We sell climbing hardware to gyms, clubs and outdoor shops, and we have no belay device that helps the belayer hold a fall. We want an assisted-braking belay device, 200,000 a year.

1. It works on one dynamic single rope to EN 892, 8.9 to 11 mm thick. The rope must go in anywhere along its length, without tools.
2. Rope fed by hand runs through. A fall makes the device grip by itself, without cutting the rope, and it frees itself once unloaded. The belayer keeps one hand on the brake strand throughout.
3. A hard fall puts 4 kN on the climber's strand. The device must hold 8 kN once without releasing rope or carabiner. We will have it certified to EN 15151-1.
4. The other hand controls lowering. An 80 kg climber must need less than 100 N, and the speed must be easy to meter. Letting go stops the climber. The control must survive a 100 N pull at its end.
5. It hangs from the harness on a locking carabiner to EN 12275 with a bar of up to 12 mm. Opening that carabiner must be the only way to get the rope out.
6. Stowed, it fits within 120 x 70 x 50 mm, so that it sits on a gear loop.
7. It weighs 175 g or less. Climbers compare this figure in the shop.
8. It is used outdoors from -30 to 60 °C, in rain and grit, and nobody will oil it.
9. Factory cost is 15 euros or less, assembled and tested.

**Design reasoning**

**What a fall does to the parts**

The climber's strand pulls with 4 kN. To hold the rope, the device has to pinch it, and I take the pinch as twice the rope load, 8 kN. This is an estimate to be tested. Adding pinch and strand as vectors gives about 7.1 kN on whatever carries the moving jaw.

Lowering sets the second case. An 80 kg climber going down at 1 m/s makes 785 W of heat (80 x 9.81 x 1), so the faces that pinch the rope must be metal.

**A cam that the rope turns**

A slotted body that lets the rope jam against the carabiner has no moving parts and would be lighter and cheaper. But it is released by tilting the whole body, which is hard to meter, and its grip changes with the carabiner's bar. I choose a cam on an axle. The rope wraps its grooved lobe, tension turns it, and its wedge closes on a fixed steel face.

The face lies 25.1 mm from the axle. The wedge reaches 11.3 mm toward it when open and 21.2 mm after 55 degrees, so the gap goes from 13.9 to 3.9 mm. The open gap passes an 11 mm rope. An 8.9 mm rope has a section of 62 mm²; at 4 mm it must spread 15.5 mm wide, the whole space between the plates, or pack tighter. With 45 degrees of travel the gap would stay at 5.4 mm, and the thin rope could escape the pinch by spreading to under 12 mm. A lug on the cam ends the travel, so the wedge never reaches the face.

**Two plates, one of which swings**

With a single plate the axle would stand free. The rope runs 8 mm above the plate, so 7.1 kN makes 57 N m, and a 3 mm sheet would have to hold that as a couple of at least 19 kN. So the axle is held at both ends. The second plate swings 150 degrees on the hinge pin to let the rope in. Shut, its slot slides over the axle's 7.4 mm neck, and a 10 mm head keeps the plates from spreading. A raised bridge in the plate clears this head. The carabiner passes through both plates and is the only latch.

The friction plate has its own eye round the hinge pin. The pinch therefore runs through steel into both plates, 4 kN to each end of the pin. The 6 mm tail sees 4000 / 28.3 = 141 MPa in shear.

**Where the grams go**

The base plate is 3 mm 7075-T6, with one gentle bend at its eye. The side plate needs a bridge, a dished eye and a rolled lip, with radii down to 3 mm. It is 6061, formed soft and aged to T6 afterwards. Steel of 2 mm would weigh almost twice as much as this 3 mm aluminium (2 x 7.9 against 3 x 2.7). Its slot holds the axle, so the plate stays solid there, with 15 mm between slot and lip. A window beside the slot would save 1.4 g, but leave a web of only 6.6 mm. By estimate that web would give way near 9 kN, and probably yield in one spot in the 4 kN fall.

The cam meets gritty rope, so it is stainless steel 420, hollow from the back, with 1.5 mm walls. The rope channel only guides, so that filler is glass-filled nylon.

**Lowering at a third of the speed**

A lever fixed to the cam would open the wedge to 9 mm within 28 degrees, too abrupt for a steady descent. Instead the handle turns on the cam's arm, 36.5 mm from the axle, and carries a stud 12 mm from its own pivot. A ring on this stud rolls on a hook of the base plate and levers the cam open. The same 28 degrees now take 94 degrees of hand movement, 3.4 to 1.

The handle reaches about 80 mm. Where the ring starts and ends its roll, the hook pushes it at a lever of only 8.2 mm about the handle's pivot, so 100 N puts 100 x 80 / 8.2 = 980 N on the stud. The stud is hardened steel, in a nylon block with 3 mm on each side. At the end of its travel the ring meets a wall of the cam, 43 degrees short of dead centre, so friction can't prop the cam open. Folded, the handle lies flat behind the base plate; left unfolded, it would make the device over 140 mm long, too much for the stowed size.

**Springs that let the rope run**

The cam spring holds the cam open with about 120 N mm, so gentle feeding doesn't turn it. A smaller spring in the handle's hub folds the handle away. Both are stainless.

**Processes aimed at 15 euros**

- Both plates come from dies. The base plate's pin holes are then reamed in one jig.
- The cam is investment cast, with groove, arm, lug and rope guide in one piece. Milling it from bar would turn most of the steel into chips; cast, only the bores and one seat are cut.
- The friction plate is metal injection moulded, which asks for half a degree of draft.
- Filler and handle are injection moulded, with thin walls and ribs, the handle round its stud.
- Hinge pin, handle pin, stud, cap and ring are cold headed. The cam axle is turned, because its neck lies between two collars.
- Springs are coiled on a wire former.
- The acetal thrust washer (8 x 14 x 0.5 mm) and the ST2.9 x 9.5 filler screw are bought. The washer runs dry.

**Assembly**

1. Stand the axle on its head and drop cam, cam spring and washer over it.
2. Lay on the base plate, turn it 40 degrees to wind the spring, and rivet the axle.
3. Screw the filler on and drop in the friction plate, whose peg enters the base plate.
4. Add the side plate, then push in and rivet the hinge pin.
5. Put spring and cap into the handle and the ring on its stud. Wind the cap 70 degrees, key it into the cam's arm and rivet the handle pin.
6. Try the swing, both springs, gripping and lowering on every device.

**Check against the brief**

1. Rope: met on room for 11 mm, with 13.9 mm at the open wedge and about 13 mm beside the lobe. The side plate opens 150 degrees.
2. Feeding, gripping without cutting and freeing, with one hand always on the brake strand: to be tested over the whole rope range. The gap never falls below 3.9 mm.
3. 8 kN: to be tested. Without a window the side plate should hold more than the 9 kN estimated with one, but I can't say how much more. The edge of its slot may still yield in one spot in a 4 kN fall. Both must be worked out for the solid plate before release, and repeated 4 kN falls are to be tested too. EN 15151-1: to be tested.
4. Lowering: about 45 N by estimate, to be tested, as are metering the speed and stopping when the handle is let go. The 100 N pull: to be tested, on damp and warm handles, because the nylon may yield at the edges of its bores; if it does, stud and cap need longer seats in it. The ring then presses the hook with up to about 1,400 MPa, and 7075 starts to dent near 900, so I expect a dent there. The hook needs a harder face, such as a steel insert, which isn't in the model yet. Past its end stop the handle turns the cam directly, so a panicked pull opens it fully; the brake hand must stay on, and the instructions must warn of such a pull. This hazard stays open: I ask the buyer whether a warning is enough, or whether the handle must get a panic release.
5. Carabiner: met. The shut eyes pass 15 mm. Once clipped, a 12 mm bar lets the side plate swing back only 3 to 4 mm at the eye, so its slot stays on the axle.
6. Size: met, about 102 x 62 x 44 mm against 120 x 70 x 50 mm.
7. Mass: missed. It weighs 192 g, 17 g too much. A stronger alloy for the side plate could save some of this, but would be harder to form. I know no cheap way to save all 17 g, so I ask the buyer: would 192 g still sell?
8. Weather: stainless steel, anodised aluminium and nylon, with no grease; grit and cold to be tested.
9. Cost: not costed, so the 15 euros aren't shown; parts, assembly and testing must be priced before release.

One fit needs care. The side plate has 0.15 mm of end play, and the tolerances can use up nearly all of it, so every plate's swing is tried.

The weight and the panic release wait for the buyer's answers.

design.py (build123d, millimetres) builds the pieces and their assembly, and ends with product, the parts list, where each made piece names the folder of its shop programs. Its other words: bodies: what moves as one, the first standing still; joins: how the copies of a body hold; joints: a tree, each at 0 in the pose drawn; holds_by: the pair that keeps a setting, or hand, or load; stops: copies that meet at the end of a range; springs: their two ends; order: each copy with the way it comes from, and how far; show: about six seconds of the product at work; stands: false if it is held, hung or bolted down; set: formed after fitting; yearly: how many are made in a year; spec: the ratings, loads, sizes and flows of such a product; tolerances: datums, sizes and fits that matter, by piece.

FILE: design.py
"""Assisted-braking belay device for one rope of 8.9 to 11 mm, with its side plate swung open.

Each piece is drawn about its own pivot. z = 0 is the base plate's inner face, +z is the front.
Outlines and profiles are lists of corners (x, y, radius); a "way" is a direction in degrees.
"""
from collections import namedtuple
from math import atan2, cos, degrees, hypot, radians, sin, tan

from build123d import *


def at(way, x, y=0, about=(0, 0)):
    """The point x along a direction and y to its left."""
    c, s = cos(radians(way)), sin(radians(way))
    return about[0] + x * c - y * s, about[1] + x * s + y * c


# Layout
BASE_T, WASHER_T = 3, 0.5
SIDE_T = 3
GAP = 15.5  # between the plates
PLAY, RUN = 0.2, 0.1
WALL, WEB = 1.8, 1.2  # walls and ribs of the mouldings
AXLE, NECK_R = (-31, 11), 3.7  # from the hinge pin
ARM, ARM_WAY = 36.5, 144
PIVOT = at(ARM_WAY, ARM)  # the handle pin, from the axle
HORN = 17.5  # the cam's open stop, above the axle
SWING, CAM_TRAVEL, HANDLE_TRAVEL = 150, 55, 182  # the wedge closes from 14 to 4 mm, the thinnest rope squeezed flat

# Release: the ring on the handle's stud levers against a hook of the base plate, 3 to 1, until the wedge is 9 mm open
STUD_R, STUD_WAY, STUD_D, STUD_L, NOSE_D = 12, 175, 6, 10.5, 4
GROOVE_D, GROOVE_W, GROOVE_Z = 5.2, 1.5, -11  # locks the stud in the moulding
STUD = at(STUD_WAY, STUD_R)
RING_D, RING_BORE, RING_L, NOSE_L = 6.5, 4.3, 3.2, 3.5
HEEL_R = hypot(*at(STUD_WAY + HANDLE_TRAVEL, STUD_R, about=PIVOT)) + RING_D / 2  # this wall of the cam keeps the ring on the hook's flat
HOOK_WAY, HOOK_TIP, HOOK_ROOT = 103, HEEL_R - RUN, 15.7
LUG_WAY = HOOK_WAY + CAM_TRAVEL
LUG = [(*at(LUG_WAY, x, y), 0.3) for x, y in ((17.3, -RING_D / 2), (20.8, -RING_D / 2), (23.3, 3.5), (21, 7))]  # meets the hook and caps the pinch

# Torsion springs
Spring = namedtuple("Spring", "wire radius turns pitch bend leg z preload hole")
CAM_SPRING = Spring(wire=1.4, radius=7.2, turns=4.65, pitch=1.5, bend=2, leg=3.5, z=1.8, preload=40, hole=1.8)
HANDLE_SPRING = Spring(wire=0.7, radius=5.2, turns=8, pitch=0.75, bend=1, leg=1.7, z=-12.95, preload=70, hole=1.1)
SPRING_FOOT, SPRING_RUN, SPRING_RIB_WAY = 2.8, 3, 225
COIL_WAY = SPRING_RIB_WAY + 360 * CAM_SPRING.turns
SPRING_HOLE = at(COIL_WAY, CAM_SPRING.radius, SPRING_RUN + CAM_SPRING.bend, AXLE)
CAP_HOLE, HANDLE_HOLE = [(HANDLE_SPRING.radius, side * HANDLE_SPRING.bend) for side in (-1, 1)]

# Friction plate: a braking leg and a crest, each placed by its distance from the hinge pin, on an eye that passes the pinch to that pin
BRAKE_WAY, BRAKE_BEND, BRAKE_Y, CREST_Y, BRAKE_END, CREST_END = 58, 100, 7, 12, -9.5, 3
BRAKE_R, BRAKE_T, FOOT_T = 4, 1.5, 3.6
BRAKE_EYE_D, PEG_BORE = 10, 3.3
CREST_WAY = BRAKE_WAY - BRAKE_BEND
APEX = (CREST_Y - BRAKE_Y * cos(radians(BRAKE_BEND))) / sin(radians(BRAKE_BEND))
PEG = at(BRAKE_WAY, BRAKE_END + 2, BRAKE_Y - FOOT_T / 2)


def brake_back(gap):
    """The friction plate's back, or the filler's seat for it, from crest to foot."""
    t, foot = BRAKE_T + gap, BRAKE_Y - FOOT_T - gap
    return [(*at(CREST_WAY, CREST_END + gap, CREST_Y - t), 0), (*at(BRAKE_WAY, APEX - t * tan(radians(BRAKE_BEND / 2)), BRAKE_Y - t), BRAKE_R - t),
            (*at(BRAKE_WAY, 5.5 + gap, BRAKE_Y - t), 2), (*at(BRAKE_WAY, 3 + gap, foot), 0), (*at(BRAKE_WAY, BRAKE_END - gap, foot), 0)]


# Base plate
EYE, EYE_D = (-71.5, 6), 16  # takes the 12 mm bar of an EN 12275 carabiner
TOE_WAY, TOE_ANGLE, TOE_R = 205, 24, 7 * BASE_T  # its end is bent forward, square to the carabiner's curve
TOE = at(TOE_WAY, 3, about=EYE)
KEEL = -13  # its lower edge
SCREW, SCREW_D, SCREW_L, SCREW_HEAD, SCREW_SINK, SCREW_CLEAR = (-63, -8.5), 2.9, 9.5, 5.5, 6.3, 3.2  # ISO 7050 ST2.9
HINGE_END = [(8, -9, 10), (*at(CREST_WAY, 9, CREST_Y), 5.5)]
CUT_OUT = [*[(*at(HOOK_WAY, r, -RING_D / 2, AXLE), 1.5) for r in (HOOK_TIP, HOOK_ROOT)], (-45.5, 24, 15), (-48, 11, 3), (-54.5, 11, 3), (-55.7, 16.7, 3),
           (-73.5, 16.7, 13.5), (-76.2, AXLE[1] + HORN, 1.5)]  # hook, and room for lug and ring
BASE = [(-79.7, AXLE[1] + HORN, 1.5), (-85.5, 14.5, 35), (-87.5, -4.5, 13), (-66, KEEL, 40), (-53, KEEL, 25), (AXLE[0], KEEL + 4, 60),
        (-6, KEEL, 25), *HINGE_END, (*at(CREST_WAY, -43.5, CREST_Y), 25), *CUT_OUT]

# Filler body
BAY = (-72.2, 6)  # its opening round the eye
SEAT = [(*at(CREST_WAY, CREST_END + PLAY, CREST_Y), 0), *brake_back(PLAY), (*at(BRAKE_WAY, BRAKE_END - PLAY, 8.5), 0)]
FILLER = [(-82.5, 22, 1), (-86.5, 14, 35), (-88.5, -5, 13), (-62, -14.5, 100), (-28, -19.5, 50), *HINGE_END, *SEAT, (-30.5, -13.5, 30)]
CHANNEL = {0.9: [(-12, 0), (-15, -3.5), (-21, -6), (-31, -6.5), (-45, -2.5), (-58, 6), (-66, 12)],  # contours of the rope channel
           5.5: [(-10.8, -1), (-14.2, -7.5), (-20.5, -13), (-31, -14), (-48, -11), (-63, -3), (-75, 5)],  # it ends just above the braking face
           16.5: [(-10, -1), (-14.3, -8.5), (-20.3, -15.3), (-31, -16.7), (-50, -14.5), (-68, -9.5), (-82, 0)]}

# Side plate
LIP = [(-7.5, -7.2, 0), (36, -15.2, 45), (78, 6.3, 0)]
SIDE = [*LIP, (80.2, 14, 25), (75.3, 47.5, 16), (50, 43.3, 100), (20, 32.7, 70), (-3.7, 11.7, 40), (-14, -2, 6.5)]
SIDE_EYE = [(64.5, 38.4), (70, 36.2), (72.4, 29.5), (68, 21.2), (61.5, 21.5), (56, 29), (58, 35.8)]  # shut, it bears with the base plate's eye
LANCE = [(12, 6, 0), (20.5, 12, 0), (35.5, 17.5, 0), (46, 17.5, 0)]  # the bridge is sheared from the plate along this line
RAMP_WAY, NEAR_RAMP, FAR_RAMP = 48, (14.8, 23.4), (45.5, 38.8)  # foot and top, from the hinge
BRIDGE_RISE, EYE_RISE, RAMP_R, EDGE_R = 5.8, 2.6, 3, 0.8
LIP_R, LIP_END_WAY, REST_W, REST_L, REST_END = 2 * SIDE_T, 252, 1.5, 14.5, 7.5
LIP_FADE = [(-1, -5), (5, 25), (10, 54), (14, 81), (17, 108), (20, 138), (23, 172), (26, 183)]  # length along the lip, its curl there
PIP_WAY, PIP_R, PIP_D, PIP_H = 212, 8, 3.2, 1.5
TRACK = GAP - PIP_H - 0.3  # filler and friction plate step down under the pip
SLOT_WAY, SLOT_R, SLOT_END = degrees(atan2(AXLE[1], AXLE[0])) - SWING, hypot(*AXLE), 4
SLOT = [(-3.6, -NECK_R, SLOT_END), (4.1, -NECK_R, SLOT_END), (4.3, 11, 1), (-5.7, 9, 1)]  # flared; its end stops on the axle's neck

# Cam
WEDGE = [(2.5, -13.5, 7), (13.3, -0.5, 8), (13.7, 5.5, 6), (18.3, 14, 4), (12, 19, 5), (9.5, 24.5, 6)]
LOBE = [(-11.5, 32.5, 6), (-24.5, 15.5, 20), (-24.5, -13.5, 21.5), *WEDGE]
CAM = [(-11.5, 32.5, 15), (-45, 32.5, 5), (-49, 22, 20), (-46.5, 12, 4), (-14.5, -13.5, 20), *WEDGE]
STEP = [(-15, 34, 0), (-15, 31, 0.7), (-44.2, 31, 3.5), (-47.4, 22, 18), (-45.4, 14.5, 0.7), (-52, 12.8, 0), (-52, 34, 0)]  # the ledge round the arm's floor
WAIST = [(-11.5, 30.5, 5), (-23.5, 15, 19), (-23.5, -12.5, 20.5), (2.5, -12.5, 7), (37.5, 30.5, 2)]  # bottom of the rope groove
PANEL = [(-11, 30.5, 4.5), (-22.5, 15, 18), (-22.5, -11.7, 19.5), (0.5, -11.7, 3), (16.2, 13.5, 2), (10.5, 18, 7), (8, 23.3, 4)]
GUIDE = [(-43.5, 27.9, 0.7), (-34.7, 27.9, 3), (-37.2, 19, 30), (-38.5, 6.2, 2.6), (-44.6, 11.1, 0.7),
         (-43.6, 12.3, 0.7), (-39.7, 9.1, 1.3), (-38.7, 19.2, 30), (-36.7, 26.4, 1.5), (-43.5, 26.4, 0.7)]
HOLLOW = [(-10.5, 29, 3.5), (-22, 14.5, 17.5), (-22, -11, 19), (1.8, -11, 5.5), (11.7, 1, 6), (12.2, 6, 7),
          (15.4, 13.2, 2.5), (10.5, 17.5, 6.5), (8.4, 23.3, 4.5), (-6.7, 29, 5)]
CAM_BACK, LEDGE, FLOOR, FACE, GUIDE_TOP, RIM = WASHER_T, 1.5, 2, 13, 13.5, 14.1
CAM_HEEL = -2.2  # the wall on its back reaches into the base plate's cut-out
CAM_WALL, RIB_T, HUB_D, CHAMBER_R, ROOF = 1.5, 1.5, 11, 8.6, 10
COLLAR_SEAT, SEAT_D = 12.7, 10.6

# Handle and cap
HANDLE = [(-16.5, 10.5, 12), (-19.5, -10, 16), (-5.5, -19.5, 16), (11.5, -17.5, 14), (18.5, -4.5, 6), (42.5, -12.5, 60),
          (69.5, -38.5, 5), (76.5, -31, 5), (50.5, -3.5, 90), (27.5, 10.5, 40)]
HUB_FACE, HANDLE_FACE, WELL_FLOOR, HANDLE_BACK = CAM_HEEL - PLAY, -4.4, -5.9, -16
HANDLE_RIM = Plane.XY.offset(HANDLE_FACE).rotated((0, 1, 0))  # it leans away from the base plate by more than the handle can rock
WELL_D, SLEEVE_BORE, BOSS_R, CAP_D, CAP_T, CAP_EDGE = 12.4, 8, 5.2, 14, 2, 0.5
HUB_ROOT_R, HUB_NOSE_R = 7, 5.7  # the hub's collar bears on the cap's sleeve, and clears the base plate's hook
STUD_WALL, HUB_CORE, HUB_CORE_D = STUD_D / 2, at(135, 9.5), 3  # one block joins stud, hub and rim, cored where it is thickest
KEY_D, KEY_FLAT, KEY_L, KEY_PLAY = 6.4, 2.7, 1.6, 0.15  # one flat, so that the cap fits only with its spring wound right
SLEEVE_D, KEY_FLOOR = SLEEVE_BORE - PLAY, CAM_HEEL + KEY_L + PLAY
SPANNER_D, SPANNER_HOLES = 1.6, [(0, 5.1), (0, -5.1)]  # a pin spanner winds the cap

# Pins: half sections (r, z, radius)
HINGE_BORE, AXLE_BORE, TAIL_D, SINK_D, PIN_BORE, PIN_SINK = 7.5, 8, 6, 8, 4, 5.8
WASHER_D, WASHER_BORE = 14, 8  # sizes of DIN 988
HEAD_R, PIN_HEAD_R, PIN_SEAT = 5, 3.15, 1
LEAD, NECK_LEAD, NECK_PLAY, END_PLAY = 0.3, 0.7, 0.4, 0.15  # chamfers steer the side plate into the neck
HINGE_R, AXLE_R, PIN_R = [(bore - RUN) / 2 for bore in (HINGE_BORE, AXLE_BORE, PIN_BORE)]
COLLAR, NECK, MUSHROOM, HEAD = COLLAR_SEAT + PLAY, GAP - NECK_PLAY, GAP + SIDE_T + NECK_PLAY + RUN, GAP + SIDE_T + END_PLAY
TAIL = [(0, -BASE_T, 0), (SINK_D / 2, -BASE_T, 0), (TAIL_D / 2, (SINK_D - TAIL_D) / 2 - BASE_T, 0), (TAIL_D / 2, 0, 0)]  # riveted flush
HINGE_PIN = [(HINGE_R, 0, 0), (HINGE_R, HEAD, 0), (HEAD_R, HEAD, 0), (HEAD_R, HEAD + 0.8, 0.8), (3.8, HEAD + 1.5, 1.5), (0, HEAD + 1.5, 0)]
AXLE_STEM = [(AXLE_R - LEAD, 0, 0), (AXLE_R, LEAD, 0), (AXLE_R, COLLAR, 0), (HEAD_R, COLLAR, 0)]
AXLE_NECK = [(HEAD_R, NECK - NECK_LEAD, 0), (HEAD_R - NECK_LEAD, NECK, 0), (NECK_R, NECK, 0), (NECK_R, MUSHROOM, 0), (HEAD_R - NECK_LEAD, MUSHROOM, 0)]
AXLE_HEAD = [(HEAD_R, MUSHROOM + NECK_LEAD, 0), (HEAD_R, MUSHROOM + 1.8, 0.5), (0, MUSHROOM + 1.8, 0)]
HANDLE_PIN = [(PIN_R, PIN_SEAT, 0), (PIN_HEAD_R, PIN_SEAT, 0), (PIN_HEAD_R, FLOOR, 0.7), (1.5, FLOOR + 0.3, 5), (0, FLOOR + 0.3, 0)]
STUD_BLANK = [(0, -NOSE_L - STUD_L, 0), (STUD_D / 2, -NOSE_L - STUD_L, 0.5), (STUD_D / 2, -NOSE_L, 0),
              (NOSE_D / 2, -NOSE_L, 0.3), (NOSE_D / 2, 0, 0.3), (0, 0, 0)]

BASED = (Align.CENTER, Align.CENTER, Align.MIN)


def path(corners, close=False):
    radii = [c[2] for c in corners]
    with BuildLine() as line:
        FilletPolyline(*[c[:2] for c in corners], radius=radii if close else radii[1:-1], close=close)
    return line.wire()


def outline(corners, grow=0):
    with BuildSketch() as sketch:
        make_face(path(corners, close=True).edges())
        if grow:
            offset(amount=grow, kind=Kind.INTERSECTION)
    return sketch.sketch


def level(z):
    return Plane.XY.offset(z)


def upright(way, about=(0, 0)):
    """A sketch plane with x along a direction and y toward the front."""
    return Plane((*about, 0), x_dir=(*at(way, 1), 0), z_dir=(*at(way, 0, -1), 0))


def edges_at(shape, z):
    return [e for e in shape.edges() if all(abs((e @ t).Z - z) < 1e-4 for t in (0, 0.5, 1))]


def edges_over(edges, line):
    """Those edges that follow a line, seen from the front."""
    return [e for e in edges if abs((e % 0.5).Z) < 0.9 and line.distance_to(((e @ 0.5).X, (e @ 0.5).Y, 0)) < 0.01]


def longest(edges):
    """A fillet on this edge runs on along its tangent neighbours."""
    return max(edges, key=lambda e: e.length)


def drafted(sketch, z0, z1, angle=1):
    """Each face of a sketch extruded from z0 to z1, narrowing on the way."""
    prisms = []
    for face in sketch.faces():
        with BuildPart() as prism:
            extrude(level(z0) * face, z1 - z0)
            draft(prism.faces().filter_by(Plane.XY, reverse=True), Plane((0, 0, z0), z_dir=(0, 0, z1 - z0)), angle)
        prisms.append(prism.part)
    return prisms


def turned(profile):
    with BuildPart() as piece:
        with BuildSketch(Plane.XZ):
            add(outline(profile))
        revolve(axis=Axis.Z)
    return piece.part


def tube(d, bore, length):
    with BuildPart() as piece:
        Cylinder(d / 2, length, align=BASED)
        Hole(bore / 2)
    return piece.part


def base_form(z):
    """All that lies behind the base plate's inner face (z = 0) or its outer face (z = -BASE_T)."""
    toe = at(TOE_ANGLE, 70)
    with BuildPart() as form:
        with BuildSketch(upright(TOE_WAY, TOE)), Locations((0, -BASE_T / 2)):
            add(outline([(-150, 0, 0), (0, 0, TOE_R + BASE_T / 2), (*toe, 0), (toe[0], -40, 0), (-150, -40, 0)], z + BASE_T / 2))
        extrude(amount=120, both=True)
    return form.part


def make_base_plate():
    plan = outline(BASE) - Pos(*EYE) * Circle(EYE_D / 2)
    inner = (base_form(0) & extrude(plan, GAP, both=True)).faces().filter_by(lambda f: f.normal_at().Z > 0.5)
    with BuildPart() as plate:
        add(Solid.thicken(Shell(inner), -BASE_T))
        fillet([e for e in plate.edges() if e.length > BASE_T + RUN and hypot(e.center().X - EYE[0], e.center().Y - EYE[1]) < EYE_D / 2 + 1.5], 0.45)
        for point, d, sink in (((0, 0), TAIL_D, SINK_D), (AXLE, TAIL_D, SINK_D), (SCREW, SCREW_CLEAR, SCREW_SINK)):
            with Locations(Location((*point, -BASE_T), (180, 0, 0))):
                CounterSinkHole(d / 2, sink / 2, counter_sink_angle=90)
        for point, d in ((SPRING_HOLE, CAM_SPRING.hole), (PEG, PEG_BORE)):
            with Locations(point):
                Hole(d / 2)
    return plate.part


def ramp(foot, top, far, lift):
    return outline([(foot - far, GAP, 0), (foot, GAP, RAMP_R + SIDE_T), (top, GAP + BRIDGE_RISE, RAMP_R),
                    (top + far, GAP + BRIDGE_RISE, 0), (top + far, -20, 0), (foot - far, -20, 0)], lift)


def side_form(lift, shear=0):
    """All that lies behind the side plate's inner face (lift = 0) or its outer face (lift = SIDE_T); shear sets the bridge's cut edge back."""
    with BuildPart() as form:
        with BuildSketch(upright(225)):  # bridge over the axle's head
            add(ramp(*FAR_RAMP, -80, lift))
            split(bisect_by=Plane.YZ)
        revolve(axis=Axis.Z)
        with BuildSketch(upright(RAMP_WAY)):
            add(ramp(*NEAR_RAMP, 150, lift))
        extrude(amount=150, both=True, mode=Mode.INTERSECT)
        with BuildSketch(level(GAP + lift)):
            add(outline([*LANCE, (250, 0, 0), (150, -250, 0), (0, -50, 0)], shear))
        extrude(amount=GAP, mode=Mode.SUBTRACT)
        for rise, a, b in ((0, 13.2, 11), (EYE_RISE, 7, 4.8)):  # boss that stiffens the eye
            with BuildSketch(level(GAP + lift + rise)), Locations((63, 27.7)):
                Ellipse(a + lift / 5, b + lift / 5, rotation=108)
        loft()
        fillet([e for e in edges_at(form, GAP + lift) if e.is_closed and e.length < 100], RAMP_R + SIDE_T - lift)
        fillet([e for e in edges_at(form, GAP + lift + EYE_RISE) if e.is_closed], RAMP_R + lift)
        with Locations((*at(PIP_WAY, PIP_R), GAP + lift)):  # half-sheared pip: it stops the open plate on the friction plate
            Hole(PIP_D / 2, PIP_H)
    return form.part


def side_piercings():
    """Eye and slot."""
    with BuildSketch() as eye:
        with BuildLine():
            Spline(*SIDE_EYE, periodic=True)
        make_face()
    return [eye.sketch, Location(at(SLOT_WAY, SLOT_R), SLOT_WAY) * outline(SLOT)]


def across_lip(length):
    """The plane across the lip, so far along it: x points out of the plate and y to the back, from the middle of the curl."""
    line = path(LIP)
    t = length / line.length
    return Plane(line @ t + (0, 0, GAP + LIP_R), x_dir=(line % t).cross(Vector(0, 0, 1)), z_dir=line % t)


def rolled_lip():
    line = path(LIP)
    with BuildPart() as lip:
        with BuildSketch(across_lip(0)):
            Circle(LIP_R)
            Circle(LIP_R - SIDE_T, mode=Mode.SUBTRACT)
            split(bisect_by=Plane.YZ)
        sweep(path=line)
        for length, curl in LIP_FADE:  # it runs out toward the hinge
            with BuildSketch(across_lip(0).offset(length)):
                ways = (90 - curl, -15 - curl / 2, -120)
                Polygon(*[at(way, 1) for way in ways], *[at(way, 2 * LIP_R) for way in ways[::-1]], align=None)
        loft(mode=Mode.SUBTRACT)
        end = Plane(line @ 1 + (0, 0, GAP + 2 * LIP_R), x_dir=line % 1, z_dir=(0, 0, 1))
        with BuildSketch(end):  # finger rest
            add(outline([(-REST_END, 0, 0), (-REST_END - 1, REST_W, 2), (-REST_END - REST_L, REST_W, 3), (-REST_END - REST_L - 4, 0, 0)]))
        extrude(amount=-SIDE_T)
        with BuildSketch(Plane(end.origin, x_dir=end.x_dir, z_dir=-end.y_dir)):  # its end slopes back to the rest
            add(outline([(0, SIDE_T - 2 * LIP_R, 0), (5, SIDE_T - 2 * LIP_R, 0), (5, 1, 0), (-REST_END, 1, 0), (-REST_END, -SIDE_T - 1.5, 2)]))
        extrude(amount=2 * LIP_R, both=True, mode=Mode.SUBTRACT)
        split(bisect_by=upright(LIP_END_WAY, LIP[-1][:2]))
        fillet([longest(edges_at(lip, end.origin.Z)), longest(lip.edges().filter_by(GeomType.BSPLINE))], EDGE_R)
    return lip.part


def make_side_plate():
    eye, slot = side_piercings()
    with BuildPart() as plate:
        extrude(outline(SIDE) - eye, 2 * GAP)  # flat beyond the eye's boss
        add(side_form(SIDE_T, shear=0.03), mode=Mode.INTERSECT)
        add(side_form(0), mode=Mode.SUBTRACT)
        fillet(edges_over(plate.edges(), path(SIDE[2:] + SIDE[:1])), EDGE_R)
        fillet(edges_over(plate.edges(), eye.wire()), 0.4)  # as far as tumbling rounds this keen edge
        extrude(slot, 2 * GAP, mode=Mode.SUBTRACT)
        add(rolled_lip())
        Hole(HINGE_BORE / 2)
    return plate.part


def rope_channel():
    with BuildPart() as channel:
        for z, row in CHANNEL.items():
            with BuildSketch(level(z)):
                with BuildLine():
                    Spline(*row)
                    Polyline(row[-1], (-55, 30), row[0])
                make_face()
        loft()
    return channel.part


def under_belly():
    """The room under the filler's belly, which curves in to the base plate's edge."""
    with BuildPart() as room:
        with BuildSketch(Plane.YZ):
            with BuildLine():
                belly = RadiusArc((KEEL, 0), (-19, 11), 20)
                Polyline(belly @ 1, (-60, 11), (-60, -5), (KEEL, -5), belly @ 0)
            make_face()
        extrude(amount=120, both=True)
    return room.part


def filler_pockets():
    with BuildSketch() as block:
        add(outline([(-15.5, -11.3, 1), (-5.5, -11.3, 30), (7, -7.2, 8), (11.5, 1.2, 3), (2, 9.7, 1), (-6.5, -8.8, 1), (-10.5, -7, 1)]))
        Circle(BRAKE_EYE_D / 2 + WALL, mode=Mode.SUBTRACT)
        with PolarLocations(8, 2, -95, 140):
            Rectangle(10, WEB, mode=Mode.SUBTRACT)
    with BuildSketch() as bank:
        add(outline([(-60, -11.3, 1), (-46, -11.3, 1), (-60, -1, 1)]))
        with BuildLine(mode=Mode.PRIVATE):
            arc = CenterArc(BAY, 12.1, 156, 124)
        SlotArc(arc, 1.8)
        with Locations((-81, 16), (-68.5, -8)):
            Circle(2)
    with BuildPart() as pockets:
        add(drafted(block.sketch, 0, TRACK - WALL))
        add(drafted(bank.sketch, 0, 6.5))
        for shift in ((-0.5, -1.6, -1.4), (1.8, -0.8, -0.8)):
            with Locations(shift):
                add(rope_channel(), mode=Mode.SUBTRACT)
    return pockets.part

def make_filler_body():
    top = GAP - 0.3
    with BuildPart() as body:
        add(drafted(outline(FILLER), -1, top, 0.6))
        add(base_form(0), mode=Mode.SUBTRACT)
        with BuildSketch(Plane.XZ):  # the rim falls toward the eye
            add(outline([(-20, top, 0), (-48, top, 120), (-95, 7, 0), (-95, 20, 0), (-20, 20, 0)]))
        extrude(amount=40, both=True, mode=Mode.SUBTRACT)
        with BuildSketch(upright(55.5, FILLER[0][:2])):  # and is rounded off toward the cam
            add(outline([(-8, 11, 0), (-1.2, 9.3, 3), (1, 3, 0), (1, 20, 0), (-8, 20, 0)]))
        extrude(amount=14, both=True, mode=Mode.SUBTRACT)
        for room in (rope_channel(), under_belly(), filler_pockets()):
            add(room, mode=Mode.SUBTRACT)
        with Locations(BAY):
            Cone(9.3, 10.7, GAP, align=BASED, mode=Mode.SUBTRACT)
        with BuildSketch(upright(185)):  # track of the side plate's pip
            Polygon((1, TRACK), (20, TRACK), (23, GAP), (1, GAP), align=None)
        revolve(axis=Axis.Z, revolution_arc=200, mode=Mode.SUBTRACT)
        Cone(BRAKE_EYE_D / 2 + RUN, BRAKE_EYE_D / 2 + 0.25, GAP, align=BASED, mode=Mode.SUBTRACT)
        with Locations(SCREW):  # pilot hole
            Cone(1.22, 1.16, SCREW_L - BASE_T + 0.6, align=BASED, mode=Mode.SUBTRACT)
        bay = body.faces().filter_by(GeomType.CONE).sort_by_distance((*BAY, GAP / 2))[0]
        channel = body.faces().filter_by(GeomType.BSPLINE).sort_by(SortBy.AREA)[-1]
        rubbed = [e for e in bay.edges() if e.bounding_box().max.Z > 5] + [e for e in channel.edges() if e.bounding_box().min.Z > 10]
        fillet(rubbed, 0.8)  # only the edges that rope and carabiner rub are rounded
    return body.part


def make_friction_plate():
    with BuildSketch() as section:
        add(outline([(*at(BRAKE_WAY, BRAKE_END, BRAKE_Y), 0.8), (*at(BRAKE_WAY, APEX, BRAKE_Y), BRAKE_R),
                     (*at(CREST_WAY, CREST_END, CREST_Y), 0.8), *brake_back(0)]))
        Circle(BRAKE_EYE_D / 2)  # the eye also spaces the plates
    with BuildPart() as plate:
        add(drafted(section.sketch, 0, GAP, 0.5))
        fillet(longest(plate.edges().filter_by(GeomType.LINE).group_by(Axis.Z)[-1]), 0.5)
        with BuildSketch(level(TRACK)), Locations(Location(at(PIP_WAY, PIP_R + 2.5, -PIP_D / 2), PIP_WAY)):  # stop for the side plate's pip
            RectangleRounded(10, 8, 0.5, align=(Align.CENTER, Align.MIN))
        extrude(amount=GAP - TRACK, mode=Mode.SUBTRACT)
        with Locations(PEG):  # it can't turn: a peg stands in the base plate
            add(turned([(0, 0, 0), ((PEG_BORE - RUN) / 2, 0, 0), ((PEG_BORE - RUN) / 2, PLAY - BASE_T, 0.5), (0, PLAY - BASE_T, 0)]))
        Hole(HINGE_BORE / 2)
    return plate.part


def rope_groove():
    """The room over the cam's arm and round its lobe."""
    with BuildPart() as room:
        with BuildSketch(level(FLOOR)):
            Rectangle(150, 150)
            add(outline(WAIST), mode=Mode.SUBTRACT)
        extrude(amount=RIM - RUN - FLOOR)
        for k, radius in ((0, 2), (-1, 4.5)):
            fillet(room.faces().filter_by(Plane.XY).sort_by(Axis.Z)[k].inner_wires()[0].edges(), radius)
    return room.part


def rope_guide():
    with BuildPart() as guide:
        extrude(level(CAM_BACK) * outline(CAM, 3), FLOOR - CAM_BACK)
        extrude(level(FLOOR) * outline(GUIDE), GUIDE_TOP - FLOOR)
        fillet(guide.faces().filter_by(Plane.XY).sort_by(Axis.Z)[1].inner_wires()[0].edges(), 1.2)
        with BuildSketch(upright(-7, (-40, 19))):  # its ends slope down as gussets
            add(outline([(-4.8, FLOOR + 1.3, 0), (0.5, RIM, 0), (-9, RIM, 0)]))
        extrude(amount=15, both=True, mode=Mode.SUBTRACT)
        crest = guide.faces().filter_by(lambda f: f.normal_at().Z > 0.1 and f.center().Z > 2 * FLOOR)
        fillet([e for e in crest.edges() if e.bounding_box().max.Z > 2 * FLOOR], 0.5)
        extrude(outline(CAM), GAP, mode=Mode.INTERSECT)
    return guide.part


SPRING_RIB = Location(at(SPRING_RIB_WAY, 0, (RIB_T + CAM_SPRING.wire) / 2 - CAM_SPRING.bend), SPRING_RIB_WAY)


def cam_hollow():
    """The room in the lobe. A web from wedge to lug carries the pinch past the spring, into a thick roof round the hub."""
    with BuildPart() as room:
        with BuildSketch():
            add(outline(HOLLOW))
            with Locations(Location((-17, 8.7), 8), SPRING_RIB):
                Rectangle(45, RIB_T, align=(Align.MIN, Align.CENTER), mode=Mode.SUBTRACT)
            add(outline(LUG), mode=Mode.SUBTRACT)
            offset(amount=-1)
            offset(amount=1)
        extrude(amount=FACE - CAM_WALL)
        fillet(edges_at(room, FACE - CAM_WALL), 0.8)
        with Locations((0, 0, ROOF)):
            Cone(8.8, 10.2, FACE - CAM_WALL - ROOF, align=BASED, mode=Mode.SUBTRACT)
        chamber = turned([(0, 0, 0), (CHAMBER_R, 0, 0), (CHAMBER_R, ROOF, 0.8), (0, ROOF, 0)])  # for the spring
        add(chamber & extrude(outline(HOLLOW), FACE, mode=Mode.PRIVATE))
        Hole(HUB_D / 2)
        fillet([e for e in edges_at(room, ROOF) if e.is_closed], 0.8)
    return room.part


def cam_heel():
    """The wall on the back of the arm: it rests on the horn, and stops the ring at both ends of its track."""
    with BuildSketch() as heel:
        add(outline([(-60, HORN, 0), (-45.7, HORN, 0), (*at(STUD_WAY, 16.5, -RING_D / 2, PIVOT), 3), (*at(STUD_WAY, 0, -RING_D / 2, PIVOT), 0),
                     (-13, 20, 0), (-13, 40, 0), (-60, 40, 0)]))
        Circle(HEEL_R, mode=Mode.SUBTRACT)
        add(outline(CAM), mode=Mode.INTERSECT)
        with Locations(PIVOT):
            add(outline([(-14, 9.6, 3), (-15.3, 6.2, 0.7), (9.5, 4, 2), (15, 7.5, 0.6), (15, 9.6, 0.6)]), mode=Mode.SUBTRACT)
            Circle(BOSS_R)
        add(outline(LUG))
    return heel.sketch


def cap_key(play):
    with BuildSketch() as key:
        Circle(KEY_D / 2 + play)
        split(bisect_by=Plane.YZ.offset(-KEY_FLAT - play))
    return key.sketch


def make_cam():
    with BuildPart() as cam:
        extrude(level(CAM_BACK) * outline(LOBE), RIM - CAM_BACK)
        extrude(level(FACE) * outline(PANEL), RIM - FACE, mode=Mode.SUBTRACT)
        fillet(edges_at(cam, RIM) + edges_at(cam, FACE), 0.5)
        with BuildSketch(level(FACE)), Locations((-1, 20.5)):  # name panel
            RectangleRounded(16.5, 5, 0.8, rotation=-14)
        extrude(amount=-0.2, mode=Mode.SUBTRACT)
        extrude(level(CAM_BACK) * outline(CAM), GAP / 2)
        add(rope_groove(), mode=Mode.SUBTRACT)
        add(rope_guide())
        extrude(level(FLOOR) * outline(STEP), LEDGE - FLOOR, mode=Mode.SUBTRACT)
        fillet([longest(edges_over(edges_at(cam, z), path(line))) for z, line in ((FLOOR, STEP), (LEDGE, CAM), (FLOOR, CAM))], 0.4)
        with Locations((-42.7, 19.3, FLOOR)):  # ejector's mark
            Hole(2.25, 0.1)
        add(cam_hollow(), mode=Mode.SUBTRACT)
        extrude(level(CAM_HEEL) * cam_heel(), CAM_BACK - CAM_HEEL)
        with BuildSketch(level(CAM_HEEL)), Locations(PIVOT):  # socket that keys the handle cap
            add(cap_key(KEY_PLAY))
        extrude(amount=KEY_FLOOR - CAM_HEEL, mode=Mode.SUBTRACT)
        with Locations((*PIVOT, FLOOR)):
            CounterBoreHole(PIN_BORE / 2, PIN_HEAD_R + 0.5, FLOOR - PIN_SEAT)
        with Locations((0, 0, FACE)):
            CounterBoreHole(AXLE_BORE / 2, SEAT_D / 2, FACE - COLLAR_SEAT)
    return cam.part


def handle_body(wall):
    """The handle's outside (wall = 0), or the room within its wall."""
    back = HANDLE_BACK + wall
    with BuildPart() as body:
        add(drafted(outline(HANDLE, -wall), HANDLE_FACE + 0.5, back - 1, 4))
        with BuildSketch(upright(-20)):  # thinner toward the tip
            add(outline([(-30, back, 0), (26, back, 200), (90, back + 5.5, 0), (90, -30, 0), (-30, -30, 0)]))
        extrude(amount=40, both=True, mode=Mode.SUBTRACT)
        fillet([e for e in body.edges() if e.bounding_box().max.Z < HANDLE_FACE - 1], 4 - wall)
    return body.part


def make_handle():
    with BuildSketch() as webs:  # bosses and ribs
        Circle(WELL_D / 2 + WALL)
        with Locations((3.5, 0)):
            Rectangle(20, 12, align=(Align.MAX, Align.MIN))
        with PolarLocations(12, 3, -135, 150):
            Rectangle(20, WEB)
        with Locations(Location(STUD, STUD_WAY)):
            Rectangle(2 * STUD_R, STUD_D + 2 * STUD_WALL)
        with Locations(HUB_CORE):
            Circle(HUB_CORE_D / 2, mode=Mode.SUBTRACT)
        for point, way in (((21.5, 2.5), 80), ((36.5, -3.5), 60), ((49.5, -12.5), 48), ((60.5, -22.5), 45)):
            with Locations(point):
                Rectangle(22, WEB, rotation=way)
    with BuildPart() as room:
        add(handle_body(WALL))
        add(drafted(webs.sketch, HANDLE_FACE + 0.5, HANDLE_BACK, -0.6), mode=Mode.SUBTRACT)
    seat, recess, leg = HANDLE_BACK + CAP_T + RUN, (CAP_D + PLAY) / 2, HANDLE_SPRING.hole / 2
    with BuildPart() as handle:
        add(handle_body(0))
        split(bisect_by=HANDLE_RIM, keep=Keep.BOTTOM)
        chamfer(handle.faces().sort_by(Axis.Z)[-1].edges(), EDGE_R)
        add(room.part, mode=Mode.SUBTRACT)
        with Locations((0, 0, WELL_FLOOR)):  # the hub runs on the cam's boss
            Cone(HUB_ROOT_R, HUB_NOSE_R, HUB_FACE - WELL_FLOOR, align=BASED)
        add(turned([(0, 0, 0), (SLEEVE_BORE / 2, 0, 0), (SLEEVE_BORE / 2, WELL_FLOOR, 0), (WELL_D / 2 - 0.1, WELL_FLOOR, 0), (WELL_D / 2, seat, 0),
                    (recess, seat, 0), (recess, HANDLE_BACK, 0), (0, HANDLE_BACK, 0)]), mode=Mode.SUBTRACT)
        with Locations((*HANDLE_HOLE, WELL_FLOOR)):  # a funnel finds the spring's leg
            Cone(leg + PLAY, leg - RUN, HANDLE_SPRING.leg + 0.3, align=BASED, mode=Mode.SUBTRACT)
        with Locations(STUD):  # the stud is moulded in
            add(make_stud(), mode=Mode.SUBTRACT)
    return handle.part


def make_hinge_pin():
    return turned(TAIL + HINGE_PIN)


def make_cam_axle():
    return turned(TAIL + AXLE_STEM + AXLE_NECK + AXLE_HEAD)


def make_handle_pin():
    return turned([(0, HANDLE_BACK, 0), (PIN_SINK / 2, HANDLE_BACK, 0), (PIN_R, HANDLE_BACK + PIN_SINK / 2 - PIN_R, 0), *HANDLE_PIN])


def make_handle_cap():
    with BuildPart() as cap:
        with Locations((0, 0, HANDLE_BACK)):
            Cylinder(CAP_D / 2, CAP_T, align=BASED)
            Cylinder(SLEEVE_D / 2, CAM_HEEL - HANDLE_BACK, align=BASED)
        fillet(edges_at(cap, HANDLE_BACK), CAP_EDGE)
        extrude(level(CAM_HEEL) * cap_key(0), KEY_L)
        chamfer(cap.edges().filter_by(GeomType.CIRCLE).group_by(Axis.Z)[-1], LEAD)
        with Locations(Location((0, 0, HANDLE_BACK), (180, 0, 0))):
            CounterSinkHole(PIN_BORE / 2, PIN_SINK / 2, counter_sink_angle=90)
        with Locations(CAP_HOLE):
            Hole(HANDLE_SPRING.hole / 2)
        with Locations(SPANNER_HOLES):
            Hole(SPANNER_D / 2)
    return cap.part


def make_ring():
    return tube(RING_D, RING_BORE, RING_L)


def make_thrust_washer():
    return tube(WASHER_D, WASHER_BORE, WASHER_T)


def make_stud():
    with BuildPart() as stud:
        add(turned(STUD_BLANK))
        with Locations((0, 0, GROOVE_Z)):
            add(tube(STUD_D, GROOVE_D, GROOVE_W), mode=Mode.SUBTRACT)
    return stud.part


def make_filler_screw():
    with BuildPart() as screw:
        Cylinder(SCREW_D / 2, SCREW_L, align=BASED)
        Cone(SCREW_SINK / 2, 0, SCREW_SINK / 2, align=BASED)
        Cylinder(SCREW_HEAD / 2, SCREW_L, align=BASED, mode=Mode.INTERSECT)
        with PolarLocations(0, 2, 0, 180):  # cross recess
            Box(3, 0.7, 1, align=BASED, mode=Mode.SUBTRACT)
    return screw.part


def wound(line, wire):
    with BuildPart() as spring:
        with BuildSketch(Plane(line @ 0, z_dir=line % 0)):
            Circle(wire / 2)
        sweep(path=line)
    return spring.part


def make_cam_spring():
    """Its foot stands in the base plate, its leg bears on a rib of the cam."""
    s = CAM_SPRING
    with BuildLine() as line:
        coil = Helix(s.pitch, s.turns * s.pitch, s.radius, (0, 0, s.z), lefthand=True)
        run = Line(coil @ 0, coil @ 0 - (coil % 0) * SPRING_RUN)
        knee = TangentArc(run @ 1, run @ 1 + (0, s.bend, -s.bend), tangent=run % 1)
        Line(knee @ 1, knee @ 1 + (knee % 1) * SPRING_FOOT)
        elbow = TangentArc(coil @ 1, coil @ 1 + at(-360 * s.turns, s.bend, -s.bend), tangent=coil % 1)
        Line(elbow @ 1, elbow @ 1 + (elbow % 1) * s.leg)
    return wound(line.wire(), s.wire)


def make_handle_spring():
    """One leg stands in the cap, the other in the handle."""
    s = HANDLE_SPRING
    with BuildLine() as line:
        coil = Helix(s.pitch, s.turns * s.pitch, s.radius, (0, 0, s.z))
        for end, side in ((0, -1), (1, 1)):
            knee = TangentArc(coil @ end, coil @ end + (0, side * s.bend, side * s.bend), tangent=(coil % end) * side)
            Line(knee @ 1, knee @ 1 + (knee % 1) * s.leg)
    return wound(line.wire(), s.wire)


def eased(handle):
    """The cam's angle at this angle of the handle, while the ring bears on the hook."""
    x, y = at(STUD_WAY + handle, STUD_R, about=PIVOT)
    return round(HOOK_WAY - degrees(atan2(y, x)) + 0.1, 1)


def place(frame, x, y, z):
    return [round(v, 2) for v in (frame * Pos(x, y, z)).position]


ON_HINGE = Location((0, 0, 19.2), (90, 0, 0))  # on edge, the front toward -y
ON_AXLE = ON_HINGE * Pos(*AXLE)
ON_PIVOT = ON_AXLE * Pos(*PIVOT)

if __name__ == "__main__":
    assembly = Compound(children=[
        ON_HINGE * make_base_plate(),  # Base plate-1
        ON_HINGE * make_filler_body(),  # Filler body-1
        ON_HINGE * Pos(*SCREW, -BASE_T) * make_filler_screw(),  # Filler screw-1
        ON_HINGE * make_friction_plate(),  # Friction plate-1
        ON_HINGE * make_side_plate(),  # Side plate-1
        ON_HINGE * make_hinge_pin(),  # Hinge pin-1
        ON_AXLE * make_thrust_washer(),  # Thrust washer-1
        ON_AXLE * Rot(0, 0, COIL_WAY) * make_cam_spring(),  # Cam spring-1
        ON_AXLE * make_cam(),  # Cam-1
        ON_AXLE * make_cam_axle(),  # Cam axle-1
        ON_PIVOT * make_handle(),  # Handle-1
        ON_PIVOT * Pos(*STUD) * make_stud(),  # Stud-1
        ON_PIVOT * Pos(*STUD, -RING_L) * make_ring(),  # Ring-1
        ON_PIVOT * make_handle_spring(),  # Handle spring-1
        ON_PIVOT * make_handle_cap(),  # Handle cap-1
        ON_PIVOT * make_handle_pin(),  # Handle pin-1
    ])

FRONT, BACK = [0, -1, 0], [0, 1, 0]
STAINLESS = {"material": "stainless steel 304", "finish": "stainless steel"}
MARTENSITIC = {"material": "stainless steel 420", "finish": "stainless steel"}
NYLON = {"material": "PA6-GF30", "finish": "black plastic"}
WIRE = {"material": "stainless spring steel 301", "finish": "stainless steel"}

product = {
    "name": "Assisted-braking belay device",
    "yearly": 200000,
    "pieces": {
        "Base plate": {"folder": "base_plate", "material": "aluminium 7075-T6", "finish": "#38383b anodised aluminium"},
        "Side plate": {"folder": "side_plate", "material": "aluminium 6061-T6", "finish": "#6c7c8c anodised aluminium"},  # formed soft, then aged
        "Filler body": {"folder": "filler_body", **NYLON},
        "Handle": {"folder": "handle", **NYLON},
        "Friction plate": {"folder": "friction_plate", **MARTENSITIC},
        "Cam": {"folder": "cam", **MARTENSITIC},
        "Cam axle": {"folder": "cam_axle", **MARTENSITIC, "set": True},
        "Hinge pin": {"folder": "hinge_pin", **MARTENSITIC, "set": True},
        "Handle pin": {"folder": "handle_pin", **STAINLESS, "set": True},
        "Handle cap": {"folder": "handle_cap", **STAINLESS},
        "Ring": {"folder": "ring", **MARTENSITIC},
        "Cam spring": {"folder": "cam_spring", **WIRE},
        "Handle spring": {"folder": "handle_spring", **WIRE},
        "Stud": {"folder": "stud", **MARTENSITIC},
        "Thrust washer": {"bought": "acetal shim washer 8 x 14 x 0.5", "material": "acetal (POM)", "finish": "black plastic", "grams": 0.1},
        "Filler screw": {"bought": "countersunk tapping screw ISO 7050 ST2.9 x 9.5 F, A2", **STAINLESS, "grams": 0.5,
                         "threads": [{"male": True, "d": SCREW_D, "pitch": -1.1, "from": [0, 0, 1.7], "to": [0, 0, SCREW_L]}]},
    },
    "bodies": {
        "frame": ["Base plate-1"],
        "side plate": ["Side plate-1"],
        "cam": ["Cam-1", "Handle cap-1", "Handle pin-1", "Handle spring-1"],
        "handle": ["Handle-1", "Stud-1", "Ring-1"],  # the ring also rolls freely on the stud
    },
    "joins": [["Cam axle-1", "Base plate-1", "stake"], ["Hinge pin-1", "Base plate-1", "stake"],
              ["Handle pin-1", "Handle cap-1", "stake"], ["Handle-1", "Stud-1", "overmould"]],
    "joints": [
        {"name": "swing", "type": "hinge", "on": "frame", "moves": "side plate", "at": place(ON_HINGE, 0, 0, GAP), "axis": FRONT,
         "range": [0, SWING], "holds_by": "hand"},  # it swings freely; in use the carabiner holds it shut
        {"name": "pinch", "type": "hinge", "on": "frame", "moves": "cam", "at": place(ON_AXLE, 0, 0, GAP / 2), "axis": FRONT,
         "range": [-CAM_TRAVEL, 0]},
        {"name": "release", "type": "hinge", "on": "cam", "moves": "handle", "at": place(ON_PIVOT, 0, 0, HANDLE_FACE), "axis": FRONT,
         "range": [0, HANDLE_TRAVEL]},
    ],
    "stops": [
        {"joint": "swing", "at": 0, "between": ["Side plate-1", "Friction plate-1"]},
        {"joint": "swing", "at": SWING, "between": ["Side plate-1", "Cam axle-1"]},
        *[{"joint": "pinch", "at": angle, "between": ["Cam-1", "Base plate-1"]} for angle in (0, -CAM_TRAVEL)],
        *[{"joint": "release", "at": angle, "between": ["Ring-1", "Cam-1"]} for angle in (0, HANDLE_TRAVEL)],
    ],

    "springs": [
        {"copy": "Cam spring-1", "from": ["frame", place(ON_HINGE, *SPRING_HOLE, CAM_SPRING.z - CAM_SPRING.bend - SPRING_FOOT)],
         "to": ["cam", place(ON_AXLE * Rot(0, 0, SPRING_RIB_WAY), CAM_SPRING.radius + CAM_SPRING.bend + CAM_SPRING.leg, -CAM_SPRING.bend,
                             CAM_SPRING.z + CAM_SPRING.turns * CAM_SPRING.pitch)]},
        {"copy": "Handle spring-1", "from": ["cam", place(ON_PIVOT, *CAP_HOLE, HANDLE_BACK + CAP_T - HANDLE_SPRING.leg)],
         "to": ["handle", place(ON_PIVOT, *HANDLE_HOLE, WELL_FLOOR + HANDLE_SPRING.leg)]},
    ],
    "order": [
        {"put": ["Base plate-1"]},
        {"group": "cam", "steps": [{"put": ["Cam axle-1"]},  # head down in the riveter: it centres cam and washer, and its tail leads into the plate
                                   *[{"put": [copy], "from": BACK, "travel": 30} for copy in ("Cam-1", "Cam spring-1", "Thrust washer-1")]]},
        {"put": ["@cam"], "from": FRONT, "travel": 30},  # the cam is turned on the way, to wind its spring
        {"put": ["Filler body-1"], "from": FRONT, "travel": 30},
        {"put": ["Filler screw-1"], "from": BACK, "travel": 15},
        *[{"put": [copy], "from": FRONT, "travel": 30} for copy in ("Friction plate-1", "Side plate-1", "Hinge pin-1")],
        {"group": "handle", "steps": [{"put": ["Stud-1"]},  # the handle is moulded round it, not pushed on
                                      *[{"put": [copy], "from": BACK, "travel": 20} for copy in ("Handle-1", "Handle spring-1", "Handle cap-1")],
                                      {"put": ["Ring-1"], "from": FRONT, "travel": 10}]},
        {"put": ["@handle"], "from": BACK, "travel": 20},  # the cap is turned first, to wind its spring
        {"put": ["Handle pin-1"], "from": FRONT, "travel": 45},
    ],
    "show": [
        {"move": {"swing": SWING}, "seconds": 1.2},
        {"move": {"pinch": eased(122)}, "seconds": 0.6},
        {"move": {"release": 122}, "seconds": 1},
        *[{"move": {"release": a, "pinch": eased(a)}, "seconds": 0.3, "steady": True} for a in range(137, HANDLE_TRAVEL + 1, 15)],
        {"move": {"pinch": 0}, "seconds": 0.5},
        {"move": {"release": 0}, "seconds": 0.8},
        {"move": {"swing": 0}, "seconds": 1},
    ],
    "tolerances": {name: {"datums": [[r, 0, 0]], "features": [{"at": [4.3, 0, z], "place": 0.07}]}  # these lengths set the side plate's end play
                   for name, r, z in (("Hinge pin", 3.4, HEAD), ("Friction plate", 4.3, GAP))},
    "stands": False,
    "spec": {
        "grams": 175,
        "use": "held, outdoor",
        "celsius": [-30, 60],
        "loads": [{"on": "Cam-1", "newtons": 4000, "way": [1, 0, 0.6], "at": place(ON_AXLE, -14, -9.5, GAP / 2)},  # a hard fall, and its pinch
                  {"on": "Friction plate-1", "newtons": 8000, "way": [0.85, 0, -0.53], "at": place(ON_HINGE, *at(BRAKE_WAY, 0, BRAKE_Y), GAP / 2)},
                  {"joint": "release", "newtons": 100}],
    },
}
